Hand-over after the visit to the pipeline patrol company

They fly camera patrols along pipelines and build most of their field equipment themselves. They need a fixed-wing surveillance drone that takes off and lands vertically, because their sites have no strip to land on. They want 60 a year, for their own crews and two sister firms. Their workshop will do the repairs, so worn parts must come off with ordinary hand tools.

What they ask for:
- A steady day and thermal picture, all round and straight down. The camera's mount must carry a payload of 2 kg.
- Two hours of cruise on one charge, at a mean draw of 450 W, plus a vertical take-off and landing.
- It must use the packs they already own: 12 cells, 44.4 V, 25 Ah, 130 x 175 x 104 mm, 4.8 kg.
- Take-off mass of 20 kg at most, payload included.
- Span of 4 m at most, because the landing pads are that size.
- For the van, no loose piece longer than 1.9 m. Two people put it together in 15 minutes, in gloves, and nothing may fit in the wrong place.
- Landings are rough: 380 N on a single foot, and 3.4 g on the battery. The camera needs 50 mm of air under it when the aircraft stands.
- Work from 0 to 40 °C, in dust and light rain.

Cost matters, but it isn't the first thing they look at. They expect a middle-priced working tool, neither a toy nor a military product.

On our side there is the usual general shop: turning, milling, sheet metal, welding, thermoforming, woodwork and printing in plastics. Suppliers do castings, mouldings, extrusions, forgings, rubber, circuit boards, stock tube and coatings. Neither we nor they laminate.

The designer's answer:

**Two hours from a pack I can't change**

The pack holds 44.4 V x 25 Ah = 1,110 Wh. Two hours at 450 W take 900 Wh, which leaves 210 Wh for hovering and reserve. The cruise draw therefore rules the wing, and the hover draw rules the rotors.

I aim for 15 kg without payload. A count of the parts comes to about 16.3 kg, so I size everything for 18.3 kg, or 180 N, with the payload on. At 75 km/h (20.8 m/s) and a lift-to-drag ratio of 12, drag is 15 N. That is 312 W of thrust power, about 416 W electrical at 75% efficiency, and roughly 446 W with 30 W of electronics. There is no slack in that.

So I use most of the allowed span: 3.5 m, with 0.81 m² of wing. At the same area, a 2.8 m span would raise induced drag from 3.7 to 5.8 N and cost 58 W.

**Rising without a runway**

Tilting rotors would save one motor. But a rotor sized for 45 N of hover thrust is far too large for its share of 15 N in cruise, and each tilt joint would carry a rotor's full thrust. A tail-sitter would stand 1.7 m tall on a windy pad. I choose four fixed lift rotors and a separate nose propeller, and accept the idle mass in cruise.

The lift rotors are 530 mm across. Rotors of 400 mm would need a third more power. With payload each gives 45.6 N at about 1.2 N m, which is the motor's continuous rating; the peak is 1.9 N m. Full thrust is 72 N each, or 1.58 times the weight in all; for strength I count 75 N. Hover takes about 2.8 kW.

I lean the rotors 10° outward. At 40 N, the side force of 7 N works on a 461 mm arm and gives 3.2 N m of yaw, on top of 1.05 N m of motor torque. Control in yaw is four times better for 1.5% of the lift.

The booms stand 544 mm from the centreline. Taking off 265 for the rotor and 240 for the propeller leaves at least 39 mm between the discs.

The nose propeller needs about 0.75 N m at 4,700 rpm and its motor is rated at 0.9. Open, its tips pass 57 mm above the ground, so its blades fold back against the nose when it stops.

The tail sits on the body. On the booms it would stretch them to over 1.5 m from front rotor to tail and pass all tail loads through the boom couplings. The tailplane's 0.161 m² at 0.9 m gives a tail volume of 0.77 on the mean chord of 0.232 m.

**Thin skins over a carbon frame**

Laminate is ruled out, and moulds for metre-long skins don't pay at 60 a year. I form the skins of body and wings from polycarbonate over plugs: 1.2 mm wall on the body, 0.7 mm on the wings. They ask for open shapes that part at the chord's plane, and openings with router radii. They are softer than laminate, so laser-cut plywood formers and ribs hold their shape and bought carbon tubes take the loads.

At the wing root only the 21.9 x 18 mm joiner carries bending. Per g, 79 N at 0.70 m makes 55 N m and 98 MPa. At the panel joint the 16 x 14 mm spar sees 83 MPa per g.

Polycarbonate grows where carbon doesn't: 725 mm x 65e-6 x 45 K = 2.1 mm. I bond skins and ribs to the frame at the root only and leave 3 mm of travel at the far end.

A 50 x 20 x 1.5 mm carbon box takes the twist between root and boom. One rotor at 75 N with its partner stopped puts 35 N m into it, 13 MPa in shear. Two 8 mm pins, 138 mm apart, pass that on as 250 N each. The leads run inside the box.

The boom rib is 8 mm 7075. The leaning rotors bend it sideways with up to 7 N m, and 8 mm is 19 times as stiff as 3 mm. The boom tube, 26 x 24 mm, sees 75 N x 286 mm = 21.5 N m, or 45 MPa.

Tail surfaces, ailerons, hatches, motor pods and fittings are sintered PA12. They are hollow, full of pockets and different from each other, which printing forgives and tooling doesn't. Boom couplings and motor mounts are turned and milled 6061, because they need threads and true seats.

**Joints made in gloves**

The aircraft splits into body, two inner wings, two outer panels, two tailplane halves and four booms. Wings, panels and tail halves slide onto their tubes, and one M4 screw through a metal tongue locks each. Each boom plugs in and is drawn home by an M36 ring nut. Two pins per boom stand 60, 90, 120 or 150° apart, so each boom enters only its own socket. The tail halves would also slide on swapped and upside down, so the fin has a 6 mm stud on each side, 4 mm above their mid-plane. It holds a swapped half 5 mm off, where neither plug nor screw can catch. Blind-mate plugs close the circuits at the same time.

**Surfaces, camera and legs**

The control surfaces need much the same torque. For an elevator half at 30 m/s and full throw it is 0.3 x 551 Pa x 0.0168 m² x 0.053 m = 0.15 N m. The servo is rated at 0.5 N m and drives it 1:1.

The camera ball is 124 mm across and turns on two gearless motors with slip rings, so it pans without end. A ball of some 0.4 kg, 5 mm out of balance, asks 0.02 N m of 0.1. It hangs on four silicone mounts of 3 N/mm. With 2 kg added they sag 2.2 mm per g. A 45° turn pulls 1.4 g, or 3.1 mm, so the catch posts leave them 6 mm; 3 mm would be used up at just under 1.4 g. The mount lies 55 mm behind the rotors' middle, so the payload shifts the balance by only 6 mm.

Two 6 mm 7075 legs and the ventral fin make three feet. At the outer bolt, 380 N x 174 mm over 183 mm³ gives 361 MPa, against a yield near 500.

**Wiring, building, mending**

The pack is strapped to a tray under the front hatch, and one anti-spark plug cuts all drives. The power board feeds each wing with up to 62 A. Either of two 12 A servo supplies bears all five servos stalled at 2.2 A each.

Fittings and frame are bonded into the lower shell and the upper one closes over them. The deck with board and camera goes up through the belly. Wing frames are wired in the open before their skins close. Booms are built on the bench. Later, eight latches open the hatches, and screws free the other covers, the servo covers, legs, tail foot and lift motors. The servos are bedded in silicone, which is cut to change one.

**Against the brief**

The lower camera that I ask about below isn't in the model that follows. That question, the one about their packs, the tests and the open calculations must be settled before its release.

- Payload 2 kg: met for thrust, 284 N against 180 N. Loaded hover takes the motors' whole continuous torque, so their heat at 40 °C is to be tested; if too hot, they must be larger. The mount carries it and touches its catch posts only above about 2.7 g, so it hangs free in a 45° turn; a steady picture is missed in gusts above that, which stiffer mounts or longer posts must mend. Below that it isn't shown: the ball has no roll axis, so the view ahead tilts with the aircraft unless the video is levelled or a third axis added. Whether the soft mounts bear 6 mm of stretch is to be tested.
- Two hours at 450 W: to be tested. Three minutes of loaded hover take 140 Wh and leave about 70 Wh. The flight controller is set to land the aircraft before the pack gets too weak to hover, even short of two hours; the test has to find that charge. It must include a pack at 0 °C, which gives less and may have to be warmed first.
- Mass: 18.3 kg by estimate against 20; to be weighed. The empty aircraft is over my own 15 kg aim.
- Span 3.5 m: met. Longest loose piece, the body, 1.68 m: met.
- Fifteen minutes for two: to be timed in gloves, with six screws and four nuts.
- Nothing in the wrong place: met for booms, wings and panels, and at the tail by the fin's studs, as marking wouldn't stop a swap. A wing turned over for the other side has its tongue's slot 12 mm off; a panel has its pin 2.4 mm off or, twisted to fit, its slot 4 mm.
- Their packs: met for size, weight and voltage. Whether they give 63 A in loaded hover and 140 A for seconds, and have the 150 A fuse that the model counts on, must be asked; a missing fuse has to be added. Each pack needs the plug that fits the aircraft's anti-spark socket. One comes with every aircraft, and more as spares; their workshop solders it on, one lead at a time, as the pack is live.
- Foot load: the leg itself holds once, at 361 MPa; notch and fatigue at its bolt hole are still to be worked out. Its seat is to be tested: the two nearer M4 screws of the gear plate pull on the printed cradle with 380 N x 240 / 60 / 2 = 760 N each. The leg's knee has an inner radius of 48 mm, about the least that handbooks give for 6 mm 7075-T6, and stretches its outer fibre by 5.9%; at 32 mm it would be 8.6%. That bend must still be tried first. The 160 N from the battery at 3.4 g goes into four webs under its tray; to be tested. For 380 N on the tail foot, the ventral fin, its spar and the tail frame have yet to be calculated.
- Air under the camera: 60 mm as drawn, about 55 with sag and leg bend; met.
- View all round: missed in part. Near the horizon, legs and ventral fin hide narrow slices, the propeller crosses the view ahead, and the belly shades the day camera there until it looks about 10° down. Straight down is clear. A lower ball on longer legs would see past the belly, but adds weight and drag; will they accept these gaps?
- 0 to 40 °C: met for the wings' growth along their spars. The ailerons' long printed hinge frames grow more than the skins they are bonded to; to be tested. The body's shells are bonded to formers that sit fast on 398 mm carbon longerons, so their 1.2 mm of growth over 45 K can't slide; to be tested. Dust and rain: to be tested; the top openings have foam seals, but the lift motors are open and rely on drains.
- Repair with hand tools: met for the screwed parts; skins are bonded. The tail foot wears at every landing, so two screws hold it instead of glue, with their heads 14 mm above the ground, out of the wear.
- Cost: not costed; to be priced at 60 a year before release.

Two more weak spots remain. The booms should swing sideways near 15 Hz, which the flight controller must not excite; it gets a notch filter there, set to what a tap on the first aircraft's booms shows. And the control surfaces have no mass balance, so flutter has to be cleared in steps up to 30 m/s.

design.py (build123d, millimetres) builds the pieces and their assembly, and ends with product, the parts list, where each made piece names the folder of its shop programs. Its other words: bodies: what moves as one, the first standing still; joins: how the copies of a body hold; joints: a tree, each at 0 in the pose drawn; stops: copies that meet at the end of a range; loops: pins that close a linkage; cables: drawn only; order: each copy with the way it comes from, and how far; show: about six seconds of the product at work; yearly: how many are made in a year; spec: the ratings, loads, sizes and flows of such a product; drives: what moves each axis; tools: tool points with their payload; balances: it walks, flies, swims or balances. Part 1 of 6:

FILE: design.py
"""VTOL fixed-wing surveillance drone: four lift rotors on two booms, a folding nose propeller and a ball camera.

x runs to the left wing tip, y aft and z up; the origin lies on the ground under the middle of the lift rotors.
"""
import math
from collections import namedtuple
from functools import cache, partial

from build123d import *

# Body and wings are moulded skins, an upper and a lower one in one length each, closed over formers, ribs and carbon spars.

# ---------------------------------------------------------------- body
HULL = (  # y, half width, belly, back, fullness of the section, keenness of the chine
    (-520, 34, 263, 331, 2.0, 0), (-480, 50, 234, 342, 2.2, 0.18), (-430, 68, 197, 352, 2.35, 0.28),
    (-350, 87, 160, 363, 2.45, 0.32), (-250, 100, 140, 369, 2.45, 0.32), (-150, 105, 134, 368, 2.45, 0.32),
    (-50, 106, 141, 364, 2.45, 0.32), (50, 106, 160, 359, 2.45, 0.3), (200, 102, 181, 350, 2.4, 0.24),
    (400, 89, 198, 335, 2.35, 0.16), (600, 65, 220, 319, 2.3, 0.12), (800, 40, 245, 309, 2.25, 0.1),
    (950, 22, 261, 304, 2.15, 0.1), (1046, 8, 271, 298, 2.1, 0.1))
WING_NOSE, WING_Z, INCIDENCE = -80, 289, 1.5  # the chine lies in the plane of the wing's chord, and the two shells meet on it
NOSE_Y, TAIL_JOINT_Y, TAIL_RISE = HULL[0][0], 520, 1  # behind the joint the chine rises by so many degrees
FAIRING_Y, FAIRING_RISE, FAIRING_PULL = (-120, 267), 15, 0.8  # the root fairing's foot on the body, and its height over the wing's skin
HULL_WALL, SKIN_BOND, SKIN_GAP = 1.2, 0.15, 0.3  # glue under a skin, and play at its end
CHINE_BOND, STUB_EDGE = 0.16, 1.3  # glue between the two shells; how far they wrap round the fairing's trailing edge
SEAT_DEPTH, LINING_DEPTH, LIP_DEPTH = HULL_WALL + SKIN_BOND, 2.6, 3.6  # under the skin: a fitting's face, its flange's inside, a rim's
LAP_L, STRIP_W, FLANGE_W, WEB_T = 18, 16, 14, 1.6  # the tail's spigot, the strips behind the chine, flanges and webs
STRIP_NOTCH = (20, 7.5)  # round a latch's boss: width, depth under its screw
HOLE_REACH, WINDOW_R = 5, 2.2  # of a drill each way from a skin; the router's corners
SMALL_PILOT, LARGE_PILOT = 1.7, 2.3  # for tapping screws ST2.2 and ST2.9
Former = namedtuple("Former", "y low high bar")  # its front face, where it ends below and above, and its cross bar from z to z
NOSE_FORMER, BATTERY_FORMER, REAR_FORMER = Former(-392, 100, 400, (223, 257)), Former(-125, 100, 310, ()), Former(264, 100, 299, ())
SPAR_FORMERS = Former(-24, 238, 343, (312, 343)), Former(11, 240, 343, (312, 343))
FORMER_T, FORMER_W, RECEIVER_NOTCH = 3, 17, (86, 329)  # width and floor
SADDLE_X, SADDLE_H, SADDLE_T, TENON_H = 92, 46, 5, 20  # the body hangs on the wing's sleeve by two saddles
TENON_MARGIN = 6  # wood between a saddle's tenon and the former's opening
LONGERON_X, LONGERON_Z, LONGERON_D, LUG_D = 82, 262, 6, 18
LONGERON_BORE, LONGERON_Y = 4, (-128, 270)
COVER_GAP, COVER_LIP, COVER_PAD, SPOT_FACE = 0.5, 6, 2.5, 0.3
SEAL_W, SEAL_T, SEAL_SEAT = 5, 1.5, HULL_WALL + 1  # foam under the four covers on the back, squeezed by a third
Cover = namedtuple("Cover", "side edge radius screws")  # back or belly; left edge from above (x, y); screws: y, degrees above the left chine
FRONT_HATCH = Cover(1, ((72, -379), (88, -234), (85, -90)), 14, ())
REAR_HATCH = Cover(1, ((82, 86), (80, 325)), 14, ())
RECEIVER_COVER = Cover(1, ((44, -48), (44, 50)), 30, tuple((y, a) for y in (-29, 35) for a in (75, 105)))
COMPASS_COVER = Cover(1, ((39, 411), (39, 505)), 26, tuple((y, a) for y in (426, 492) for a in (75, 105)))
CHIN_COVER = Cover(-1, ((30, -508), (45, -455), (45, -399)), 8,
                   tuple((y, a) for y, down in ((-414, 62), (-452, 54), (-486, 46)) for a in (-down, down - 180)))
BELLY_PAN = Cover(-1, ((84, -107), (86, 148)), 14,
                  tuple((y, a) for y, down in ((-37, 39), (54, 38), (128, 37)) for a in (-down, down - 180)))
SEALED_COVERS = {"Front hatch": FRONT_HATCH, "Rear hatch": REAR_HATCH, "Receiver cover": RECEIVER_COVER, "Compass cover": COMPASS_COVER}
SIDE_LATCHES = {FRONT_HATCH: [(-372, 319.5, 35), (-106, 331.5, -20)], REAR_HATCH: [(320, 309, -35)]}  # y, z, lean aft
TOP_LATCHES = {FRONT_HATCH: (-84, -1), REAR_HATCH: (84, 1)}  # y, the way to the hatch
LATCH_L, LATCH_W, LATCH_T = 40, 11, 1
LATCH_SCREWS, KEEPER_SCREW, KEEPER_X, KEEPER_DROP = (-14, -5), 16, (8, 20), 1  # at the sides the hatch falls away under the keeper
SCOOP_Y, SCOOP_Z, SCOOP_R, SCOOP_WALL = (-503, -445), 256, 23, 1.4
SCOOP_RAKE = 32  # its lip leans back, clear of the folded blades
DRAIN_D, DRAINS_Y = 3, (-336, -262, -203, -193, 272)
SWITCH_Y, SWITCH_D = 562, 12
SWITCH_BOSS, SWITCH_SEAT_D, SWITCH_NUT = 5, 16, (14, 2)
ALTIMETER, ALTIMETER_AT = (44, 50, 14), (0, -162, 130)

# ---------------------------------------------------------------- wing and tail
# rows: station, leading edge, trailing edge, height of the chord's line at the wing's nose, thickness; camber: a share of the thickness
Foil = namedtuple("Foil", "rows camber incidence wall")
SPAN, ROOT_X, BOOM_X = 3500, 168, 544
PANEL_X, DROOP = 900, 1.9
SPAR_Y, SPAR_Z, TRAILING_T = -5, 288, 1.1
OUTER_SPAN, TIP_X, OUTER_Z = SPAN / 2 - PANEL_X, 660, -5
CAMBER, WING_WALL, FLAP_WALL = 0.22, 0.7, 0.85
STUB = Foil(((128, WING_NOSE, 226, WING_Z, 44.7), (ROOT_X, WING_NOSE, 222, WING_Z, 44)), CAMBER, INCIDENCE, HULL_WALL)
INNER_WING = Foil((STUB.rows[-1], (PANEL_X + 1, WING_NOSE, 148, SPAR_Z + OUTER_Z, 31)), CAMBER, INCIDENCE, WING_WALL)
OUTER_WING = Foil(((0, WING_NOSE, 148, OUTER_Z, 31), (TIP_X, -77, 103, OUTER_Z, 23)), CAMBER, INCIDENCE, WING_WALL)
WING_TIP = Foil((OUTER_WING.rows[-1], *((x, nose, tail, OUTER_Z, thick) for x, nose, tail, thick in (
    (685, -76.5, 101.5, 22.6), (710, -74, 100, 22), (750, -62, 97, 20), (790, -35, 95, 17), (820, -3, 93, 13), (840, 32, 92, 8),
    (OUTER_SPAN, 64, 91, 2.2)))), CAMBER, INCIDENCE, WING_WALL)
TAIL_Z = 345
TAILPLANE = Foil(((0, 826, 1100, 0, 25), (140, 859, 1099, 0, 22), (270, 893, 1097, 0, 19), (320, 921, 1096, 0, 16),
                  (350, 962, 1095, 0, 12), (362, 1005, 1094, 0, 8), (367, 1050, 1093, 0, 3)), 0, 0, 0.85)
FIN_FOOT, FIN_HEEL, RUDDER_NOTCH = 331, 1041, ((359, 1058), (401, 1093))
FIN_BOND, FIN_LAND = 0.6, (815, 975, -4, 4)  # glue under the fin, and the land that sets its thickness
FIN_STUB_R = 1.8  # the edge of the stub under the fin
FIN_TOE, FIN_SPREAD, FIN_DRAFT = 765, 0.55, 4  # its blend: where it begins, its share of the body beside the fin, and the lean of its sides
FIN = Foil(((288, 772, 1078, 0, 24), (315, 787, 1081, 0, 25), (344, 796, 1084, 0, 25), (407, 822, 1091, 0, 24), (486, 854, 1100, 0, 22),
            (555, 886, 1108, 0, 19), (596, 910, 1112, 0, 17), (626, 940, 1116, 0, 14), (645, 977, 1118, 0, 9), (654, 1025, 1119, 0, 3)), 0, 0, 0.85)
VENTRAL = Foil(((20, 459, 511, 0, 17), (225, 378, 513, 0, 22)), 0, 0, 1.0)
SPAR_D, SPAR_BORE, JOINER_BORE, JOINER_L = 25, 22, 18, 1000
SPAR_END, REAR_SPAR_END = 893, 890
BOX, BOX_WALL, BOX_Y, BOX_Z, BOX_END = (50, 20), 1.5, 37, 290, 551  # torque box from the root to the boom, and duct of the leads
BOX_TRIM = (1, 2.5)  # rubber on its mouth: thickness, grip
ROOT_RIB_T, ROOT_RIB_Y = 3, (-64, 104)  # metal faces on both sides of the root joint
ROOT_RIB_SLOTS = [(-32, 4, 19, 18), (BOX_Y, 19, 42, 6), (92, 11, 13, 10)]  # y, z, length, height
GROWTH = 3  # a wing's skins are fast to the spars at their root only; over 45 K their ribs slide so far at most
INNER_RIBS, OUTER_RIBS = (278, 386, 494, 594, 696, 798), (96, 192, 272, 371, 470, 569, 668)
NOSE_TUBES = {"Root nose tube": (INNER_WING, 6, 182, 497), "Mid nose tube": (INNER_WING, 6, 591, 886),
              "Panel nose tube": (OUTER_WING, 5, 12, TIP_X)}  # behind the seam of the leading edge: diameter, from x to x
BUSH_FLANGE_T, BUSH_KEY, BUSH_KEY_Z = 3, (35, 6), 3  # the spar bush's key fits the wing one way up only
OUTER_SPAR_D, OUTER_SPAR_BORE, OUTER_SPAR_X, OUTER_SPAR_Z = 16, 14, (-110, 680), -1.8
TUBE_D, TUBE_BORE, REAR_SPAR_Y, REAR_SPAR_Z = 10, 8, 88, 284
TAIL_SPAR_Y, TAIL_SPAR_L, FIN_SPAR_Y = 932, 560, 914
TAIL_BUSH, TAIL_BUSH_X = (12, 10.05, 25), 13  # outside, bore, length
FIN_SPAR_Z, VENTRAL_SPAR_Y, VENTRAL_SPAR_Z = (266, 540), 478, (8, 248)
BOND, FIT = 0.1, 0.3  # play across a bonded or plugged seat: machined, and printed or cut by laser
RIB_T, END_RIB_T, PLY_RIB_T = 0.9, 2, 2
RIB_FLANGE, RIB_MARGIN, RIB_END = (10, 1), 5, 0.97  # width and thickness; wood round a slot; how far round the section a rib runs
TAIL_CABLE_Y, FIN_CABLE_Y, FIN_SOLID_Z = 960, (866, 900), 596
TAIL_PLUG, TAIL_PLUG_X = (16, 10, 7), 22  # the elevator servo's blind-mate pair
TAIL_KEY = (6, 18, 858, 4)  # the fin's studs: diameter, reach from its middle, y, height over the tailplane's mid-plane
WING_RIB_HOLES, TAIL_RIB_HOLES = ((-56, -25), (14, 52)), ((850, 900), (950, 1015))  # from y to y
PIN_D, PIN_L, NOSE_PIN_Y = 8, 40, -50  # incidence pins
PIN_BORE, PIN_POINT = 8.05, (4, 8)  # their reamed holes in the root ribs; diameter and length of their points
FLARE, FLARE_L = 2, 8  # lead-in of the tongues' slots
TONGUE_L, TONGUE_W, TONGUE_T = 60, 12, 4
TONGUE_PITCH, TONGUE_SEAT = 46, 4.5
PLUG_FLANGE_T = 1  # the root plug's flange lies on the end of the torque box
Joint = namedtuple("Joint", "tongue mouth plug plug_at pins")  # z from the main spar's height; mouth: x of the slot's; plug: length, width, height
ROOT_JOINT = Joint((73, 6), ROOT_RIB_T, (12, *(side - 2 * BOX_WALL - FIT for side in BOX)), (-PLUG_FLANGE_T, BOX_Y, BOX_Z - SPAR_Z),
                   ((NOSE_PIN_Y, 3), (REAR_SPAR_Y, REAR_SPAR_Z - SPAR_Z)))
PANEL_JOINT = Joint((62, -2), 0, (10, 22, 9), (0, 32, -1), ((NOSE_PIN_Y, -3),))
TAIL_JOINT = Joint((985, 0), 9, None, None, ())
CONE_X, CONE_Y, CONE_Z = 831, 35, (292, 331)
CONE_BASE, CONE_HEAD, ANTENNA_D = (23, 37), (8, 12), 12
ANTENNA_L = 24
LIGHT_AT, LIGHT_R, LIGHT_AIM = (770, -50, -3), 27, (0.6, -0.8, 0)
PITOT_X, PITOT_Z, PITOT_Y, PITOT_D = 160, -21.5, (-126, -48), 9
PITOT_HOLE_Y, PITOT_HOLE_D, ANTENNA_HOLE_D, TONGUE_HOLE_D = -39, 6, 10, 8.5  # in the skins

# ---------------------------------------------------------------- control surfaces and their servos
Flap = namedtuple("Flap", "foil ends hinge_y knuckles servo_x wire_lead throw")
AILERON = Flap(OUTER_WING, (214, 648), (87, 63), (80, 200, 320), 110, 213.5, 20)
WIRE_GUIDE, GUIDE_SEAT, PRINT_TURN = (3, 2, 199), 9, -46  # a tube leads its wire in from the panel joint; it lies askew in the printer
FRAME_WEB_T, FRAME_END_T = 2.2, 4  # the channel on which it hangs
ELEVATOR = Flap(TAILPLANE, (2, 322), (1046, 1046), (30, 175), 110, 1.8, 20)
RUDDER = Flap(FIN, (359, 618), (1036, 1054), (14, 140), 85, 80, 25)
HINGE_D, HINGE_PLAY, HINGE_DEPTH = 1.5, 0.3, 2.6
HINGE_TAIL, KNUCKLE_R, KNUCKLE_W = 7, 2.0, 8
HINGE_BUSH, HINGE_SEAT, NOTCH_PLAY = (2, 1.55, 6), 2.2, 0.4  # brass: outside, bore, length; they are bonded in line on the wire
HINGE_POINT, GUIDE_W, GUIDE_SLIT = 0.4, 1.8, 0.9  # a rib leads the wire through the hollow surface; the powder leaves by its slit
RUDDER_SCREW_X = -87  # along the hinge: the screw in the belly on which the rudder's wire stands
FLAP_NOSE, FLAP_GAP, FLAP_END_GAP, FLAP_BEVEL = 2.1, 1.3, 0.8, 36
SERVO_H, SERVO_L, SERVO_T = 30, 35, 10
SERVO_SHAFT_Y, SERVO_HUB = 9, 4
LEVER, LEVER_T, LINK_L = 22, 2, 60
LINK_PIN_D, LINK_BORE, HORN_FOOT = 2, 2.03, (7, 17, -4.6)
CLEVIS_L, CLEVIS_W, CLEVIS_THREAD_L, PUSHROD_L = 18, 6, 7.5, 36
CLEVIS_PIN_L, CLEVIS_CLIP = 7.5, (1.5, 4, 0.4)  # DIN 6799: groove, outside, thickness
SERVO_COVER, SERVO_COVER_T, SERVO_COVER_SUNK = (-43, 11, -17, 34), 1, 1.4  # x and y from the middle of the servo arm's hub
SERVO_COVER_HOLES = [(x, y) for x in (SERVO_COVER[0] + 4, SERVO_COVER[1] - 4) for y in (SERVO_COVER[2] + 4, SERVO_COVER[3] - 4)]

# ---------------------------------------------------------------- booms and lift rotors
BOOM_Z, BOOM_PITCH, ROTOR_Y, CANT = 276, 1, 461, 10
ARM_D, COUPLING_Y = 28.2, (-125, 228)
BOOM_D, BOOM_BORE = 26, 24  # the carbon tube in the arm
PYLON_Y, PYLON_END_R, PYLON_R, PYLON_FLARE = (-100.5, 203.5), 18, 21, 1  # it is so much wider where its two skins meet
PYLON_DRAIN_Y = 118
PYLON_BLEND, PYLON_RISE, PYLON_HUMPS = 46, 8, (0.29, 0.21)  # its blend: half width, height, and how far it runs up the wing's back
RING_D, RING_Z = 40, (-22, 10)
RING_THREAD, RING_PITCH, RING_BORE, RING_RELIEF = 36, 1.5, 31.3, 36.2  # M36 x 1.5, 6H/6g
RING_PLAY = 0.1  # each of the two threads is cut so far off its basic diameters, in the middle of its class
SOCKET_THREAD_L, SOCKET_HEAD_L = 16, 24
O_RING, O_RING_GROOVE = (32, 2.5), 3.4  # the nut's skirt squeezes it by 16%, which locks the nut and keeps rain out
SOCKET_TAIL_D, SOCKET_L = 28, 68
SOCKET_SEAT_L, SOCKET_BORE_L, SOCKET_FLAT_Z, SOCKET_SCREWS_Z = 17, 37, -29, (-43, -62)
SPIGOT_D, SPIGOT_L, SPIGOT_PLAY = 24, 16, 0.06
COUPLING_BORE, LEAD_BORE, BOOM_PLUG_L, CONTACT_L = 20, 18, 10, 4.5  # jack and plug each stand on the step between the bores
PLUG_GAP, PLUG_PIN, PLUG_PIN_BACK = 0.5, (2, 6), 2  # between their faces; a pin in a groove at the back clocks each
KEY_D, KEY_R, KEY_L, KEY_DEPTH = 2.5, 14.5, 12, 6.5  # two ISO 2338 pins clock the boom before the contacts meet
KEY_GRIP, KEY_PLAY, KEY_CODES = 0.02, 0.2, (60, 90, 120, 150)  # degrees between them: each boom fits its own socket only
CROSS_PIN_D, CROSS_PIN_Z, PIN_PLAY = 3, (30, 59), 0.05  # through the tube, in ferrule and mount; they set the rotor's cant
FLANGE_D, FLANGE_T, FERRULE_FLOOR = 34, 7, 10
FERRULE_D, FERRULE_L = 31, 50
BOOM_RIB_T, SOCKET_HOLE_D = 8, 4.5  # the canted rotors' thrust and torque bend it sideways
BOOM_RIB = [(-90, -12), (-20, -17), (70, -17), (193, -12), (193, 12), (100, 18.5), (66, 28.3), (10, 30), (-20, 28.5), (-55, 12),
            (-90, 12)]
BOOM_RIB_SLOTS = [(-38, -2, 22, 14), (128, 1, 46, 14)]  # y, z, length, height
GROMMET_D, SMALL_GROMMET_D = 14, 7
MOUNT_D, MOUNT_PLUG_L, MOUNT_BORE, MOUNT_T = BOOM_D, 30, 16, 5
MOUNT_Z = (-35, 36, 44)  # tip, root of the tongue, tube's end
MOUNT_FLOOR_Z, MOUNT_WINDOW_Z = 40, 41  # the bore ends behind the tongue's root, and the flat below opens it for the leads
POD_SCREWS, POD_SCREW_Z = [(8.5, 28), (-8.5, -28)], -3
POD = (  # as the hull; it runs out into the arm
    (-82, 4, -3, 3, 2.0, 0), (-73, 13, -8, 8, 2.0, 0), (-55, 25, -14, 13, 2.2, 0), (-34, 34.5, -18.5, 19.5, 2.4, 0),
    (-15, 39, -21, 26, 2.55, 0), (3, 40, -22, 29, 2.6, 0), (20, 37.5, -22, 26, 2.55, 0), (35, 32, -21, 20.5, 2.5, 0),
    (58, 21, -18, 16.5, 2.2, 0), (84, 15.3, -15, 14.6, 2.0, 0), *((y, ARM_D / 2, -ARM_D / 2, ARM_D / 2, 2.0, 0) for y in (108, 118)))
POD_WALL, POD_MOUTH_D, POD_NECK_Y = 1.1, 68.2, 68
POD_COVER, POD_DRAINS = (34, 72, 6), [(-3, 28), (3, -28)]  # under the controller: width, length, radius
MOTOR_PCD, MOTOR_BASE_D, MOTOR_BASE_T = 30, 40, 6
Motor = namedtuple("Motor", "d length stack_d stack slots end_turns screw pcd")
LIFT_MOTOR, CRUISE_MOTOR = Motor(66, 26, 59, 12, 24, 1.5, 3, 25), Motor(50, 48, 42, 30, 12, 2, 4, MOTOR_PCD)
SHAFT_D, MOTOR_BEARING, BEARING_Z = 6, (6, 13, 5), 3  # 686 bearings
SHAFT_CLIP, CLIP_GROOVE = (5, 11, 0.7), 0.75  # DIN 6799
LIFT_ESC, LIFT_ESC_Z = (26, 44, 10), -17
ROTOR_D, HUB_SEAT, HUB_PLATE_T = 530, 31, 3
HUB_W, HUB_PCD, BLADE_BOLT_X = 18, 15, 23
BLADE_ROOT_T = 8
BLADE_BOLT, BLADE_BORE, BLADE_WASHER = (4, 22), 4.05, (9, 4.3, 0.8)  # each blade pulls 1.05 kN at full speed
HUB_H = 2 * (HUB_PLATE_T + BLADE_WASHER[2]) + BLADE_ROOT_T
HUB_SCREW_SUNK, HUB_TAP_L = 3.5, 7.5
LIFT_BLADE = [(11, 17, 7, 0), (26, 34, 6, 14), (48, 50, 5, 19), (90, 45, 4, 14), (140, 36, 3, 10), (195, 26, 2.2, 7.5),
              (ROTOR_D / 2 - BLADE_BOLT_X, 18, 1.4, 6)]  # from the bolt, chord, thickness, pitch angle
ROTORS = [("front left", -1, -6), ("rear left", 1, -3), ("front right", 1, -8),
          ("rear right", -1, -56)]  # 1: anticlockwise; degrees from the boom
BLADE_FOLD, BLADE_LAGS = (-107, 102), (0, 0, 0, 0, 0, 7, 0,
                                       0)

# ---------------------------------------------------------------- cruise drive
NOSE_Z, NOSE_WALL, NOSE_MOUTH = 297, 2.5, 44
FIREWALL_D, FIREWALL_T, FIREWALL_PCD = 62, 3, 53
SPINNER_D, SPINNER_Z, SPINNER_RIM, SPINNER_WALL = 68, (1.5, 39), 2.5, 1.5
SPINNER_TIP_D, TIP_HEAD_D, TIP_SLOT = 6.4, 5.9, (1, 2)  # the head of its screw is the cone's point; width and depth of the slot
TIP_SHANK_L, TIP_THREAD_L = 9, 7.5  # M3
SPINNER_SCREW_Z, SPINNER_FLOOR, SPINNER_POCKET = 34.5, 16.3, (18, 28.8)  # it seats on the collet's end, clear of yoke and nut
COLLET_D, COLLET_THREAD_Z, COLLET_END, COLLET_TAP_L = 8, (14, 28.5), 32, 9  # M8, and M3 in its end
COLLET_Z, COLLET_HEAD_D, COLLET_SLIT = (-4.5, 3), 10.5, 0.8  # its taper, which the nut draws into the drive cone
DRIVE_CONE_D, DRIVE_CONE_Z, PROP_WASHER = 20, -2, (16, 8.4, 1.6)
YOKE_L, YOKE_W, YOKE_Z = 92, 15, (4, 16)
YOKE_BORE = COLLET_D + 0.05  # reamed
FOLD_X, FORK_X, FORK_R = 40, 32, 2.2
FORK_PLAY, SHAFT_END = 0.2, 8
PROP_D, PROP_POSE, FOLDS, FOLDED = 480, 3, (37, 43), (72.9, 71.8)  # each blade swings back until it lies against the nose
PROP_BLADE = [(11, 12, 7, 88), (28, 21, 6, 52), (60, 32, 5, 32), (100, 34, 4, 23), (145, 27, 3, 17), (182, 16, 2, 14),
              (PROP_D / 2 - FOLD_X, 6, 1.2, 13)]
PROP_BOW = 4.5  # it follows the curve of the nose
PIVOT_D, PIVOT_L, PIVOT_BORE = 3, 20, 3.05  # each blade pulls 1.6 kN at full speed
CRUISE_ESC, CRUISE_ESC_Z, CRUISE_ESC_PITCH, CRUISE_ESC_LUG_T = (54, 30, 15), 240, 64, 2
ESC_WASHER = (7, 3.2, 0.5)

GEAR_Y, FOOT_Y, GEAR_Z = -228, -244, 159.5
LEG_T, LEG_W, LEG_TAB = 6, (36, 18), (6, 50.4)
LEG_FLAT, LEG_END = 2.4, 17
LEG_KNEE, LEG_BOW = (48, 32), (345, 30)  # inner radius, degrees
KNEE_DROP = 1  # the knee begins inside the body: more room under the leg where it leaves the skin
LEG_BOLTS_X, GEAR_PLATE = (15, 36), (86, 56, 6)
GEAR_HOLES = [(x, y) for x in (-30, 30) for y in (-21, 21)]
BULKHEAD_T, BULKHEAD_GAP = 2, 0.5  # one ahead of the plate and one behind it take a landing on one leg
GEAR_SPACER, GEAR_WASHER = (6, 4.3, 5), (9, 4.3, 0.8)  # the spacer keeps the screw from crushing the shell
FOOT_L, FOOT_R, FOOT_WALL = 54, 9, 2
FOOT_SCREW, TAIL_FOOT_L, TAIL_FOOT_R = 9, 52, 14
TAIL_FOOT_SCREWS, TAIL_FOOT_SEAT = [(0, 467), (0, 497)], 17  # ahead of the spar and behind it; their heads' seat lies far above the wear

# ---------------------------------------------------------------- camera gimbal
BALL_AT, BALL_R, BALL_HALF = (0, 55, 122), 62, 42
BALL_WALL, BALL_SEAT_T, BALL_SPLIT = 1.5, 2.5, -24
PAN_POSE, TILT_POSE = -44, -12
CHEEK_X, CHEEK_T, CHEEK_BOSS_T = 43, 2, 5
YOKE_TOP, YOKE_TOP_R, YOKE_DECK_T = 70, 50, 3
YOKE_SKIRT, CAP_R = 45, 26
CAP_SCREW_Y, CAP_FLOOR, FACE_FLOOR, COLUMN_D, COLUMN_BORE = 20.5, 2, 3, 6.8, 4.6  # caps and face come off on sunk screws
WINDOWS = [(0, 21, 38), (-11, -22, 32), (22, -25, 15), (22, -10, 9)]  # x, z, diameter: day, thermal, wide angle, range finder
WINDOW_Y, WINDOW_T = -44, 2
CAMERAS = [(33, 38, 54, 16), (26, 31, 26, 12.5)]  # day and thermal: lens, width, length, half the pitch of the screws
GIMBAL_MOTOR_D, GIMBAL_MOTOR_L, GIMBAL_ROTOR_PCD = 38, 16, 15
GIMBAL_STATOR_PCD, SLIP_RING_D, SLIP_RING_STUB = 24, 8, 4
TILT_BEARING = (15, 24, 5)  # 6802 bearing
AXLE_FLANGE_D, AXLE_PILOT_D, AXLE_PCD, AXLE_BORE = 32, 17, 25, 11
CUP_D, CUP_L, CUP_MOUTH, CUP_GRIP = 27, 6.5, 21.5, 0.02  # the bearing's cup in the ball
CAMERA_BOARD, CAMERA_BOARD_Y, CAMERA_BOARD_SCREWS = (38, 24, 8), 20, [(-14, 0), (14, 0)]  # under the day camera
TILT_DRIVER, TILT_DRIVER_Y = (22, 14, 4), 27  # under the yoke's deck
CAMERA_PLATE_HOLES, CAMERA_CABLE_HOLE = [(x, z) for x in (-34, 34) for z in (-34, 34)], (9, -4)

# ---------------------------------------------------------------- trays, battery and avionics
SHEET_T = 2
GIMBAL_PLATE_Z, GIMBAL_PLATE_W, DAMPER_PITCH = BALL_AT[2] + YOKE_TOP + GIMBAL_MOTOR_L, 102, 88
DAMPER_D, DAMPER_H, DAMPER_END, DAMPER_WALL = 14, 15, (10, 4), 1  # hollow; the gimbal rides on them at 21 Hz, under a third of the rotors' speed
CATCH_X, CATCH_HOLE, CATCH_DROP, CATCH_WASHER = 43, 8, 6, (12, 3.2, 1)  # two posts catch the gimbal if its mounts tear
CATCH_SCREW = (3, 6, 5.5, 2)  # thread, length, flats, head: a spanner reaches it over the yoke
DAMPER_HOLES = [(x * DAMPER_PITCH / 2, y * DAMPER_PITCH / 2) for x in (-1, 1) for y in (-1, 1)]
DECK_Z, DECK_HALF, DECK_Y, DECK_HOLE = GIMBAL_PLATE_Z + SHEET_T + DAMPER_H, 69, (-97, 122), (34, 26)
DECK_SCREWS = [(x, y) for x in (-62, 62) for y in (-70, 114)]
BOARD_SIZE, BOARD_Y, STANDOFF_H = (112, 96, 1.6), -47, 8
BOARD_HOLES = [(x, y) for x in (-51, 51) for y in (-43, 43)]
Terminal = namedtuple("Terminal", "x y along_x pitch hole height")  # height: where its lead leaves the board or the plug
BOARD_TERMINALS = {
    "battery": Terminal(0, -39, True, 14, 4.4, 0), "cruise": Terminal(29, -41, True, 7.2, 4.5, 24),  # soldered; XT60
    "left wing": Terminal(48, -24, False, 7.2, 4.5, 24), "right wing": Terminal(-48, -24, False, 7.2, 4.5, 24),  # XT60
    "5 V main": Terminal(-36, 43, True, 2.5, 0, 10), "5 V spare": Terminal(-12, 43, True, 2.5, 0, 10),  # JST XH, 6 and 2 ways
    "24 V radio": Terminal(12, 42, True, 3.96, 0, 16), "24 V gimbal": Terminal(36, 42, True, 3.96, 0, 16),  # JST VH
    "servos A": Terminal(52, 30, False, 5, 2.7, 18), "servos B": Terminal(52, 6, False, 5, 2.7, 18)}  # XT30
TRAY_Z, TRAY_HALF, TRAY_Y = 200, 70, (-350, -125)
TRAY_WEBS_Y, TRAY_SCREW_X, PAD_T = (-332, -131), 40, 6
TRAY_SCREWS, WEB_HOLE_D, WEB_HOLE_Z = [(x, y) for x in (-TRAY_SCREW_X, TRAY_SCREW_X) for y in TRAY_WEBS_Y], 26, 178
BATTERY, BATTERY_Y, STRAPS_Y = (130, 175, 104), -216, (-280, -166)
STRAP_W, STRAP_T = 20, 1.2
MAIN_PLUG, MAIN_PLUG_AT, MAIN_POLE_X, MAIN_NOSE = (28, 14, 18), (0, -110, 301), 6.5, (25, 11, 9)
MAIN_FLANGE, MAIN_SCREWS = (46, 16, 4), [(-19, 0), (19, 0)]
BRIDGE_Y, BRIDGE_Z, BRIDGE_T, BRIDGE_WEB = (BATTERY_FORMER.y + FORMER_T, -99), 299, 2.5, (2, 20)  # a channel carries the main socket
BRIDGE_HALF, SLING_W, SLING_T = 98, 20, 2  # compass and receiver hang in slings under their covers
SHELF_Z, SHELF_HALF, SHELF_Y = 236, 56, (156, 314)
SHELF_SCREWS = [(x, y) for x in (-49, 49) for y in (163, 307)]
AUTOPILOT, AUTOPILOT_Y = (46, 84, 24), 64
RADIO, RADIO_Y, RADIO_HOLES = (70, 80, 22), 210, [(x, y) for x in (-30, 30) for y in (-35, 35)]
GNSS, GNSS_Y, COMPASS = (50, 40, 12), 288, (36, 36, 12)
COMPASS_AT, RECEIVER, RECEIVER_AT = (0, 459, 296), (26, 44, 12), (0, 3, 332)  # the compass lies far from the heavy leads
GIMBAL_BOARD, GIMBAL_BOARD_Y = (44, 26, 8), -34
SERVO_SUPPLY, SERVO_SUPPLY_AT = (26, 44, 12), (52, 66)

ADD, CUT, KEEP = Mode.ADD, Mode.SUBTRACT, Mode.INTERSECT
X, Y, Z = Vector(1, 0, 0), Vector(0, 1, 0), Vector(0, 0, 1)
CORNERS = ((-1, -1), (1, -1), (1, 1), (-1, 1))


# ================================================================ plain solids and places
def box(x0, x1, y0, y1, z0, z1):
    return Solid.make_box(x1 - x0, y1 - y0, z1 - z0, Plane((x0, y0, z0)))


def rod(d, a, b):
    a, b = Vector(a), Vector(b)
    return Solid.make_cylinder(d / 2, (b - a).length, Plane(a, z_dir=b - a))


def post(d, z0, z1, x=0, y=0):
    return rod(d, (x, y, z0), (x, y, z1))


def across(d, x0, x1, y=0, z=0):
    return rod(d, (x0, y, z), (x1, y, z))


def along(d, y0, y1, x=0, z=0):
    return rod(d, (x, y0, z), (x, y1, z))


def slab_x(x0, x1):
    return box(x0, x1, -2000, 2000, -1000, 1000)


def slab_y(y0, y1):
    return box(-400, 400, y0, y1, -100, 800)


def unit(size, z=0):
    """A block that stands on z, about the z axis."""
    return box(-size[0] / 2, size[0] / 2, -size[1] / 2, size[1] / 2, z, z + size[2])


def left_and_right(solids):
    return [*solids, *(s.mirror(Plane.YZ) for s in solids)]


def circle_of(count, diameter, start=0):
    return [(diameter / 2 * math.cos(a), diameter / 2 * math.sin(a)) for a in (math.radians(start + 360 * k / count) for k in range(count))]


def facing(point, z_dir, x_dir=None):
    return Plane(point, x_dir=x_dir, z_dir=z_dir).location


def spot(place, x=0, y=0, z=0):
    return (place * Pos(x, y, z)).position


def way(place, x=0, y=0, z=0):
    return spot(place, x, y, z) - place.position


def opposite(place, symmetric="x"):
    """The place on the right side for a piece that is symmetric about its own plane x, y or z, or is mirrored in x."""
    flip = lambda v: Vector(-v.X, v.Y, v.Z)
    return facing(flip(place.position), flip(way(place, z=-1 if symmetric == "z" else 1)),
                  flip(way(place, x=-1 if symmetric == "x" else 1)))


def both(places, symmetric="x"):
    return [*places, *(opposite(p, symmetric) for p in places)]


def solve(f, low, high):
    """Where f, which changes its sign once between low and high, is zero."""
    rising = f(high) > f(low)
    for _ in range(40):
        middle = (low + high) / 2
        low, high = (low, middle) if (f(middle) > 0) == rising else (middle, high)
    return low


def blend(rows, at, knots=None):
    """The row at a station, on curves that pass through the given rows and never overshoot them."""
    knots = knots or [r[0] for r in rows]
    k = max([0] + [i for i in range(len(rows) - 1) if knots[i] <= at])
    rate = lambda i: [(b - a) / (knots[i + 1] - knots[i]) for a, b in zip(rows[i], rows[i + 1])]
    slope = lambda i: [2 * p * q / (p + q) if p * q > 0 else 0 for p, q in zip(rate(max(i - 1, 0)), rate(min(i, len(rows) - 2)))]
    h = knots[k + 1] - knots[k]
    t = (at - knots[k]) / h
    return [(1 + 2 * t) * (1 - t) ** 2 * a + t * (1 - t) ** 2 * h * p + t * t * (3 - 2 * t) * b + t * t * (t - 1) * h * q
            for a, b, p, q in zip(rows[k], rows[k + 1], slope(k), slope(k + 1))]


def steps(a, b, count):
    return [a + (b - a) * k / count for k in range(count + 1)]


def spline(points):
    return Edge.make_spline([Vector(p) for p in points], parameters=list(range(len(points))))


def arcs(points):
    """A chain of arcs through an odd number of points."""
    return [Edge.make_three_point_arc(*points[k:k + 3]) for k in range(0, len(points) - 2, 2)]


def flipped_x(points):
    return [Vector(-p.X, p.Y, p.Z) for p in points]


# ================================================================ streamlined bodies
def outward(surface, station, turn, step=0.001):
    """The normal of a surface that is given point by point, along its stations and round each section."""
    lengthwise = surface(station + step, turn) - surface(station - step, turn)
    return lengthwise.cross(surface(station, turn + step) - surface(station, turn - step)).normalized()


def under(surface, station, turn, depth, axis):
    """The point of a section, square to the axis, that lies so deep under the surface."""
    if not depth:
        return surface(station, turn)
    normal = outward(surface, station, turn)
    flat = normal - axis * normal.dot(axis)
    return surface(station, turn) - flat * (depth / flat.dot(flat))


@cache
def body_row(rows, y):
    return blend(rows, y)


def body_point(rows, chine, y, angle):
    """A point on a body's skin; angle runs from the left chine over the back."""
    _, half, belly, back, n, keen = body_row(rows, y)
    c, s = math.cos(math.radians(angle)), math.sin(math.radians(angle))
    r = (abs(c) ** n + abs(s) ** n) ** (-1 / n)
    share = r * abs(s)
    return Vector(half * r * c * (1 - keen * share * (1 - share)), y, chine + share * ((back if s > 0 else belly) - chine))


def chine_z(y):
    return (WING_Z - (min(y, TAIL_JOINT_Y) - WING_NOSE) * math.tan(math.radians(INCIDENCE))
            + max(0, y - TAIL_JOINT_Y) * math.tan(math.radians(TAIL_RISE)))


def hull_point(y, angle, depth=0):
    point = under(lambda y_, a: body_point(HULL, chine_z(y_), y_, a), y, angle, depth, Y)
    return point if angle % 180 else Vector(point.X, y, chine_z(y))


def hull_arc(y, side, depth, start=0, count=16):
    """Over the back (1) or under the belly (-1), from left to right."""
    return [hull_point(y, side * angle, depth) for angle in steps(start, 180 - start, count)]


def stations(y0, y1):
    """They close up toward both ends."""
    return [y0 + (y1 - y0) * (1 - math.cos(a)) / 2 for a in steps(0, math.pi, max(5, math.ceil((y1 - y0) / 12)))]


@cache
def hull(depth, y0, y1):
    """A length of the body, or of what lies so deep under its skin."""
    return Solid.make_loft([Wire([spline(hull_arc(y, side, depth)[::side]) for side in (1, -1)]) for y in stations(y0, y1)])


def on_hull(y, angle, x_dir=None):
    """A place on the skin with z outward, and x toward the back or along x_dir."""
    point, normal = hull_point(y, angle), outward(hull_point, y, angle)
    x = Vector(x_dir) if x_dir is not None else normal.cross(Y) * (1 if point.X > 0 else -1)
    return facing(point, normal, x - normal * x.dot(normal))


def hull_angle(y, z):
    """Where the left side has that height."""
    return solve(lambda angle: hull_point(y, angle).Z - z, -90, 90)


def half_thickness(u):
    """Of a four-digit NACA section that is 1 thick, at the share u of its chord."""
    return 5 * (0.2969 * u ** 0.5 - 0.126 * u - 0.3516 * u ** 2 + 0.2843 * u ** 3 - 0.1036 * u ** 4)


def chord_z(foil, row, y):
    return row[3] - (y - WING_NOSE) * math.tan(math.radians(foil.incidence))


def foil_height(foil, row, u, side, wall=0):
    """The upper (1) or lower (-1) skin at the share u of the chord, or the inside of a wall."""
    _, nose, tail, _, thick = row
    chord, camber = tail - nose, foil.camber * (thick - 2 * foil.wall)
    half = lambda v: thick * half_thickness(v) + TRAILING_T / 2 * v
    inset = wall * math.hypot(1, (half(u + 0.001) - half(u)) / (0.001 * chord)) if wall else 0
    return chord_z(foil, row, nose + u * chord) + 4 * camber * u * (1 - u) + side * (half(u) - inset)


@cache
def foil_row(foil, x):
    return blend(foil.rows, solve(lambda s: blend(foil.rows, s, foil_knots(foil))[0] - x, -20, foil_knots(foil)[-1] + 20), foil_knots(foil))


def foil_knots(foil):
    knots = [0]
    for a, b in zip(foil.rows, foil.rows[1:]):
        knots.append(knots[-1] + math.hypot(b[0] - a[0], b[1] - a[1]))
    return knots


def foil_point(foil, x, y, side):
    row = foil_row(foil, x)
    return Vector(x, y, foil_height(foil, row, (y - row[1]) / (row[2] - row[1]), side))


def in_foil(foil, x, y, share=0.5):
    """A point so far from the lower skin to the upper."""
    return foil_point(foil, x, y, -1) * (1 - share) + foil_point(foil, x, y, 1) * share


def foil_section(foil, row, wall=0, grown=0):
    x, nose, tail = row[:3]
    point = lambda u, side: (x, nose - grown + u * (tail - nose + 2 * grown),
                             foil_height(foil, row, u, side, wall) + side * grown * min(1, 10 * u ** 0.5))
    shares = [1 - math.cos(a) for a in steps(0, math.pi / 2, 10)]
    if not wall:
        points = [point(u, 1) for u in shares[::-1]] + [point(u, -1) for u in shares[1:]]
        return Wire([spline(points), Edge.make_line(points[-1], points[0])])
    first = 3.5 * wall / (tail - nose)
    last = solve(lambda u: foil_height(foil, row, u, 1, wall) - foil_height(foil, row, u, -1, wall) - 1.5, 0.3, 1)
    upper, lower = ([point(first + u * (last - first), side) for u in shares] for side in (1, -1))
    return Wire([spline(upper), Edge.make_line(upper[-1], lower[-1]), spline(lower[::-1]), Edge.make_line(lower[0], upper[0])])


@cache
def foil_body(foil, wall=0, grown=0):
    """A wing, fin or tailplane along x; with a wall, the room inside it."""
    knots = foil_knots(foil)
    rows = foil.rows if len(knots) == 2 else [blend(foil.rows, s, knots) for s in steps(0, knots[-1], 14)]
    return Solid.make_loft([foil_section(foil, row, wall, grown) for row in rows if not wall or row[4] > 14])


def core_point(foil, x, turn):
    """The inside of a moulded wing, with z from its chord; turn runs from the lower trailing edge (-1) round the nose to the upper (1)."""
    _, nose, tail, _, thick = foil_row(foil, x)
    u, nose, thick = 1 - math.cos(turn * math.pi / 2), nose + foil.wall, thick - 2 * foil.wall
    return Vector(x, nose + u * (tail - nose), thick * (4 * foil.camber * u * (1 - u) + math.copysign(half_thickness(u), turn)))


def on_chord(foil, point):
    """A point whose z counts from the plane of a wing's chords."""
    return point + Z * chord_z(foil, foil_row(foil, point.X), point.Y)


def wing_point(foil, x, turn, depth=0):
    return on_chord(foil, under(partial(core_point, foil), x, turn, depth - foil.wall, X))


def wing_arc(foil, x, start, end, depth, count=16):
    return [wing_point(foil, x, turn, depth) for turn in steps(start, end, count)]


def wing_turn(foil, x, y):
    return solve(lambda turn: core_point(foil, x, turn).Y - y, 0, 1)


def wing_stations(foil):
    knots = foil_knots(foil)
    return [blend(foil.rows, s, knots)[0] for s in steps(0, knots[-1], 1 if len(knots) == 2 else 18)]


@cache
def wing_body(foil, depth):
    """What lies so deep under a moulded wing's skin, short of the thin trailing edge and tip."""
    end = RIB_END if depth <= foil.wall + SKIN_BOND else 0.9
    sections = [wing_arc(foil, x, -end, end, depth, 32) for x in wing_stations(foil) if foil_row(foil, x)[4] > 11]
    return Solid.make_loft([Wire([spline(points), Edge.make_line(points[-1], points[0])]) for points in sections])


# ================================================================ moulded skins
# surface: its faces at a depth; parting: the plane of its rim, z up; openings: sketches in that plane; holes: place, with z outward, and diameter
Skin = namedtuple("Skin", "surface side wall parting openings holes")


def lofted(sections):
    """The faces through sections, each a chain of curves, each a row of points."""
    return list(Shell.make_loft([Wire([spline(points) for points in section]) for section in sections]).faces())


def fairing(foot, normal, end, heading):
    """A blend that leaves a skin at foot, flush with it, and runs into end along heading."""
    corner = end + heading * ((foot - end).dot(normal) / heading.dot(normal))
    poles = foot, foot + (corner - foot) * FAIRING_PULL, end + (corner - end) * FAIRING_PULL, end
    return [sum((pole * (math.comb(3, k) * s ** k * (1 - s) ** (3 - k)) for k, pole in enumerate(poles)), Vector()) for s in steps(0, 1, 6)]


def fairing_foot(turn, y0, y1):
    """Where a blend's foot lies beside a section's nose (0) and tail (1): its y, and the share of its full size."""
    return y0 + (y1 - y0) * (turn + 3 * (1 - math.cos(turn * math.pi / 2))) / 4, 1 - (2 * turn - 1) ** 4


def body_surface(side, depth):
    """Nose, wing roots and rear body."""
    def rooted(turn):
        y, share = fairing_foot(turn, *FAIRING_Y)
        wrap = (1 - depth / HULL_WALL) * (0.6 * turn ** 4 if turn < 1 else 1)
        inner, end = (wing_point(STUB, row[0], side * turn, depth if turn < 1 else HULL_WALL) + CHINE.y_dir * wrap * STUB_EDGE for row in STUB.rows)
        rise = share * FAIRING_RISE + wrap * HULL_WALL
        angle = hull_angle(y, chine_z(y) + core_point(STUB, ROOT_X, side * turn).Z + side * rise) if share else 0
        arc = hull_arc(y, side, depth, abs(angle))
        root = fairing(arc[0], outward(hull_point, y, angle), end, end - inner)
        return [root[::-1], arc, flipped_x(root)]

    plain = lambda y0, y1: lofted([[hull_arc(y, side, depth)] for y in stations(y0, y1)])
    roots = [rooted(turn) for turn in steps(0, 0.999, 24)]
    return [*plain(NOSE_Y, FAIRING_Y[0]), *lofted(roots), *lofted([roots[-1], rooted(1)]), *plain(FAIRING_Y[1], TAIL_JOINT_Y - SKIN_GAP)]

def tail_surface(side, depth):
    """The tail cone; its back rises into the stub on which the fin stands."""
    start = TAIL_JOINT_Y + SKIN_GAP
    if side < 0:
        return lofted([[hull_arc(y, side, depth)] for y in stations(start, FIN_HEEL)])
    flank = lambda y, angle: [hull_point(y, a, depth) for a in steps(0, angle, 8)]
    heel = wing_turn(FIN, FIN_FOOT - FIN_STUB_R, FIN_HEEL)

    def finned(turn):
        y = fairing_foot(turn, FIN_TOE, FIN_HEEL)[0]
        stub = lambda below, deep: spot(FIN_AT, *wing_point(FIN, FIN_FOOT - below, -turn * heel, deep))
        x = stub(0, 0).X + (hull_point(y, 0).X - stub(0, 0).X) * FIN_SPREAD * (1 - (1 - turn) ** 6)
        angle = solve(lambda a: hull_point(y, a).X - x, 0, 90) if turn else 90
        edge = [stub(FIN_STUB_R - up, FIN_STUB_R - out) for out, up in circle_of(16, 2 * (FIN_STUB_R - depth))[:5]]
        top, lower = edge[0], stub(FIN_STUB_R + 1, depth - math.tan(math.radians(FIN_DRAFT)))
        rise = top - lower - Y * ((top - lower).Y * turn ** 4)  # swept like the fin, but upright at the heel
        lean = turn ** 4 * math.tan(math.radians(TAIL_RISE))  # the heel is square to the chine
        square = lambda p: Vector(p.X, (p.Y if turn < 1 else y) - lean * (p.Z - chine_z(y)), p.Z)
        blend_ = fairing(hull_point(y, angle, depth), outward(hull_point, y, angle), top, rise)
        return [[square(p) for p in points] for points in (flank(y, angle), blend_, edge)]

    left = [finned(turn) for turn in steps(0, 1, 24)]
    faces = [*lofted([[flank(y, 90), flipped_x(flank(y, 90))[::-1]] for y in stations(start, FIN_TOE)]),
             *lofted(left), *lofted([[flipped_x(points) for points in section] for section in left])]
    rim = [edge for face in faces for edge in face.edges() if (edge @ 0.5).Z > FIN_FOOT - depth - 0.01]
    corner = left[-1][-1][-1]
    return [*faces, Face(Wire([*rim, Edge.make_line(corner, *flipped_x([corner]))]))]


def pylon_point(y, angle, depth):
    """A point on the boom's fairing, and its normal; angle runs from the outboard seam over the back."""
    y0, y1 = PYLON_Y
    radius = PYLON_R - (PYLON_R - PYLON_END_R) * ((2 * y - y0 - y1) / (y1 - y0)) ** 2 - depth
    drop = on_chord(INNER_WING, Vector(BOOM_X, y)).Z - spot(BOOM_AT, y=y).Z
    c, s = math.cos(math.radians(angle)), math.sin(math.radians(angle))
    half, high = radius + PYLON_FLARE, radius - math.copysign(drop, s)
    return on_chord(INNER_WING, Vector(BOOM_X + half * c, y, high * s)), Vector(c / half, 0, s / high)


def inner_wing_surface(side, depth):
    """From the root to the panel joint. The pylon blends into the whole underside, and into both edges of the back."""
    point = lambda x, turn: wing_point(INNER_WING, x, side * turn, depth)
    root = lambda turn: point(ROOT_X + SKIN_GAP, turn)
    end = lambda turn: point(PANEL_X - SKIN_GAP + (point(PANEL_X, turn).Z - SPAR_Z) * math.tan(math.radians(DROOP)), turn)

    def keel(turn):
        y, share = fairing_foot(turn, *PYLON_Y)
        z = on_chord(INNER_WING, Vector(BOOM_X, y, core_point(INNER_WING, BOOM_X, -turn).Z - share * PYLON_RISE)).Z
        angle = solve(lambda a: pylon_point(y, a, WING_WALL)[0].Z - z, -90, 0) if share else 0
        crown = [pylon_point(y, a, depth) for a in steps(-180 - angle, angle, 12)]
        inner, outer = (fairing(*crown[k], point(BOOM_X + x, turn), end(turn) - root(turn)) for k, x in ((0, -PYLON_BLEND), (-1, PYLON_BLEND)))
        return [[root(turn), inner[-1]], inner[::-1], [p for p, _ in crown], outer, [outer[-1], end(turn)]]

    def humps(share):
        x, angle, reach = BOOM_X + share * PYLON_BLEND, 90 - 90 * share, 1 - share ** 2
        turns = PYLON_HUMPS[0] * reach, 1 - PYLON_HUMPS[1] * reach
        aft = on_chord(INNER_WING, Vector(x, 1)) - on_chord(INNER_WING, Vector(x, 0))
        climb = Z * (share ** 2 * (WING_WALL - depth) / (PYLON_Y[1] - point(BOOM_X, 1).Y))  # onto the trailing edge
        front, rear = (fairing(point(x, turn), outward(partial(wing_point, INNER_WING, depth=WING_WALL), x, turn),
                               pylon_point(y, angle, depth)[0], heading) for turn, y, heading in zip(turns, PYLON_Y, (aft, aft - climb)))
        return [front[::-1], wing_arc(INNER_WING, x, *turns, depth), rear]

    if side < 0:
        return lofted([keel(turn) for turn in steps(0, 1, 28)])
    middle, turns = [humps(share) for share in steps(-1, 1, 20)], steps(0, 1, 16)
    return [*lofted([[[root(turn) for turn in turns]], [middle[0][1]]]), *lofted(middle),
            *lofted([[middle[-1][1]], [[end(turn) for turn in turns]]])]


def outer_wing_surface(side, depth):
    panel, tip = ([[wing_arc(foil, x, 0, side, depth)] for x in wing_stations(foil)] for foil in (OUTER_WING, WING_TIP))
    return [*lofted(panel), *lofted([panel[-1], *tip[1:]])]


def border(shell):
    edges = [edge for face in shell.faces() for edge in face.edges()]
    return [edge for edge in edges if sum(edge.is_same(other) for other in edges) == 1]


@cache
def sheet(surface, side, wall):
    """The wall between a skin's outside and its inside."""
    outside, inside = Shell(surface(side, 0)), Shell(surface(side, wall))
    rims = [Face.make_surface_from_curves(edge, min(border(inside), key=lambda other: (other @ 0.5 - edge @ 0.5).length))
            for edge in border(outside)]
    return Solid(Shell([*outside.faces(), *inside.faces(), *rims]))


def rim_at(parting, side):
    """A skin's place: as a piece it lies on its rim, so a lower one is turned over."""
    return parting.location * Rot(0, 0 if side > 0 else 180, 0)


def formed(skin, bond=0):
    """A skin with its rim trimmed for the glue, its openings routed and its holes drilled."""
    flat = rim_at(skin.parting, skin.side).inverse()
    with BuildPart() as shell:
        add(flat * sheet(skin.surface, skin.side, skin.wall))
        if bond:
            split(bisect_by=Plane.XY.offset(bond / 2))
        for opening in skin.openings:
            extrude(flat * skin.parting.location * opening, amount=200, both=True, mode=CUT)
        if skin.holes:
            add([flat * place * post(d, -HOLE_REACH, HOLE_REACH) for place, d in skin.holes], mode=CUT)
    return shell.part


def plane_of(height):
    """The plane in which z is height(x, y)."""
    origin, ahead, aside = (Vector(x, y, height(x, y)) for x, y in ((0, 0), (0, 1), (1, 0)))
    return Plane(origin, x_dir=aside - origin, z_dir=(aside - origin).cross(ahead - origin))


def chord_plane(foil):
    (x0, *_, z0, _), (x1, *_, z1, _) = foil.rows
    return plane_of(lambda x, y: chord_z(foil, foil.rows[0], y) + (z1 - z0) * (x - x0) / (x1 - x0))


def window(plane, corners, radius):
    """A rounded opening through points on a skin, as the router sees it."""
    with BuildSketch() as outline:
        Polygon(*((p.X, p.Y) for p in map(plane.to_local_coords, corners)), align=None)
        fillet(outline.vertices(), radius)
    return outline.sketch


# ================================================================ frames
CHINE, TAIL_CHINE = chord_plane(STUB), plane_of(lambda x, y: chine_z(TAIL_JOINT_Y) + (y - TAIL_JOINT_Y) * math.tan(math.radians(TAIL_RISE)))
OUTER_AT = Location((PANEL_X, 0, SPAR_Z), (0, DROOP, 0))
ROOT_AT, TAIL_AT, FIN_AT = Pos(ROOT_X, 0, SPAR_Z), Pos(0, 0, TAIL_Z), facing((0, 0, 0), (-1, 0, 0), (0, 0, 1))
BOOM_AT = Location((BOOM_X, 0, BOOM_Z), (-BOOM_PITCH, 0, 0))
BOOM_RIB_AT = BOOM_AT * facing((0, 0, 0), (1, 0, 0), (0, 1, 0))
NOSE_AT = facing((0, NOSE_Y, NOSE_Z), (0, -1, 0), (1, 0, 0))
PAN_AT = Location(BALL_AT, (0, 0, PAN_POSE))
TILT_AT = PAN_AT * Rot(TILT_POSE, 0, 0)
DOWN = Rot(180, 0, 0)
LIGHT_SEAT = facing(Vector(LIGHT_AT) - Vector(LIGHT_AIM) * (LIGHT_R + 0.3), LIGHT_AIM)
GEAR_PLATE_Z = GEAR_Z - GEAR_PLATE[2]
GEAR_SEATS = [Pos(x, GEAR_Y + y, GEAR_PLATE_Z - GEAR_SPACER[2]) * DOWN for x, y in GEAR_HOLES]
BULKHEADS_Y = [GEAR_Y + side * ((GEAR_PLATE[1] + BULKHEAD_T) / 2 + BULKHEAD_GAP) for side in (-1, 1)]
CRUISE_ESC_AT = facing((0, NOSE_FORMER.y, CRUISE_ESC_Z), (0, -1, 0), (1, 0, 0))
SWITCH_AT = on_hull(SWITCH_Y, 90, (0, 1, 0))


def cover_screws(cover):
    return [on_hull(y, angle) for y, angle in cover.screws]


@cache
def latches(cover, drop=0):
    """Each latch of a hatch, with x toward the hatch; it bears on the skin between its screws."""
    if cover not in TOP_LATCHES:
        return []
    middle, (top_y, toward) = sum(LATCH_SCREWS) / 2, TOP_LATCHES[cover]
    seams = [on_hull(y, hull_angle(y, z)) * Rot(0, 0, -lean) for y, z, lean in SIDE_LATCHES[cover]]
    feet = [(spot(seam, middle, 0, -0.5), way(seam, x=1)) for seam in seams]
    sides = [on_hull(foot.Y, hull_angle(foot.Y, foot.Z), heading) * Pos(-middle, 0, -drop) for foot, heading in feet]
    return [*both(sides, "y"), on_hull(top_y + toward * middle, 90, (0, toward, 0)) * Pos(-middle, 0, 0)]


def keepers(cover):
    return latches(cover, KEEPER_DROP)


def keeper_rooms(cover):
    """Round the bosses under a hatch's keepers."""
    return [place * post(7.5, -9, 2, KEEPER_SCREW) for place in keepers(cover)]


def latch_screws(cover):
    return [place * Pos(x, 0, 0) for place in latches(cover) for x in LATCH_SCREWS]


@cache
def hinge(flap):
    """The hinge's frame (x along the wire, y aft and parallel to the servo's cover), the flap's length, and the servo's place in that frame."""
    start, end = (foil_point(flap.foil, x, y, 1) - Vector(0, 0, HINGE_DEPTH) for x, y in zip(flap.ends, flap.hinge_y))
    wire = (end - start).normalized()
    middle = start + wire * (flap.servo_x + (SERVO_COVER[0] + SERVO_COVER[1]) / 2)
    skin = lambda dy: foil_point(flap.foil, middle.X, middle.Y - LINK_L + (SERVO_COVER[2] + SERVO_COVER[3]) / 2 + dy, -1)
    frame = Plane(start, x_dir=wire, z_dir=wire.cross(skin(20) - skin(-20)))
    z = frame.to_local_coords(skin(0)).Z + SERVO_COVER_SUNK + SERVO_T / 2
    return frame.location, (end - start).length, Pos(flap.servo_x, -math.sqrt(LINK_L ** 2 - z ** 2), z)


def leg_stations():
    """The leg's underside: each point where a straight or a bend begins, with the slope there."""
    x, z, slope = LEG_TAB[0], 0, 0
    stations = [(x, z, slope)]
    for part in (LEG_TAB[1] - LEG_TAB[0], LEG_KNEE, LEG_FLAT, LEG_BOW, LEG_END):
        turn = part[1] if isinstance(part, tuple) else 0
        chord = 2 * part[0] * math.sin(math.radians(turn / 2)) if turn else part
        x, z, slope = x + chord * math.cos(math.radians(slope + turn / 2)), z - chord * math.sin(math.radians(slope + turn / 2)), slope + turn
        stations.append((x, z, slope))
    return stations


LEG_AT = Pos(0, GEAR_Y, GEAR_Z)
LEG_TIP = Location((leg_stations()[-1][0], FOOT_Y - GEAR_Y, leg_stations()[-1][1]), (0, leg_stations()[-1][2], 0))
FOOT_AT = Pos(spot(LEG_AT * LEG_TIP, z=LEG_T / 2).X, FOOT_Y, 0)


# ================================================================ joints that the crew makes
def joint_blocks(joint):
    """What stays solid round tongue, plug and pins, on both sides of the joint's plane x = 0."""
    y, z = joint.tongue
    blocks = [box(-TONGUE_L / 2 - 2, TONGUE_L / 2 + 2, y - TONGUE_W / 2 - 1.5, y + TONGUE_W / 2 + 1.5, z - TONGUE_SEAT + 1,
                  z + TONGUE_T / 2 + 1.6),
              *(post(11, z - 30, z + 6.5, x, y) for x in (-TONGUE_PITCH / 2, TONGUE_PITCH / 2)),
              Pos(joint.mouth + FLARE_L / 2, y, z) * unit((FLARE_L, TONGUE_W + FLARE + 3, TONGUE_T + 2 * FLARE + 3), -TONGUE_T / 2 - FLARE - 1.3),
              *(across(PIN_D + 4, -PIN_L / 2 - 2.5, PIN_L / 2 + 2.5, y, z) for y, z in joint.pins),
              *(box(-PIN_L / 2, PIN_L / 2, y - 0.6, y + 0.6, z - 30, z + 30) for y, z in joint.pins)]
    if joint.plug:
        length, width, height = joint.plug
        blocks.append(Pos(joint.plug_at) * unit((2 * length + 3, width + 3, height + 3), -height / 2 - 1.5))
    return blocks


def joint_holes(joint):
    y, z = joint.tongue
    with BuildPart() as mouth:
        for x, flare in ((joint.mouth, FLARE), (joint.mouth + FLARE_L, 0)):
            with BuildSketch(Plane.YZ.offset(x)), Locations((y, z + FIT / 2)):
                Rectangle(TONGUE_W + FIT + flare, TONGUE_T + FIT + 2 * flare)
        loft()
    holes = [Pos(0, y, z) * unit((TONGUE_L + 1, TONGUE_W + FIT, TONGUE_T + FIT), -TONGUE_T / 2), mouth.part,
             *(post(d, z - 40, z + top, x, y) for x in (-TONGUE_PITCH / 2, TONGUE_PITCH / 2) for d, top in ((4.5, 5), (8.4, -TONGUE_SEAT))),
             *(across(PIN_D + FIT, -PIN_L / 2 - 0.5, PIN_L / 2 + 0.5, y, z) for y, z in joint.pins)]
    if joint.plug:
        length, width, height = joint.plug
        holes += [Pos(joint.plug_at) * unit(size, -size[2] / 2)
                  for size in ((2 * length, width + FIT, height + FIT), (2 * length + 6, width - 2, height - 2))]
    return holes
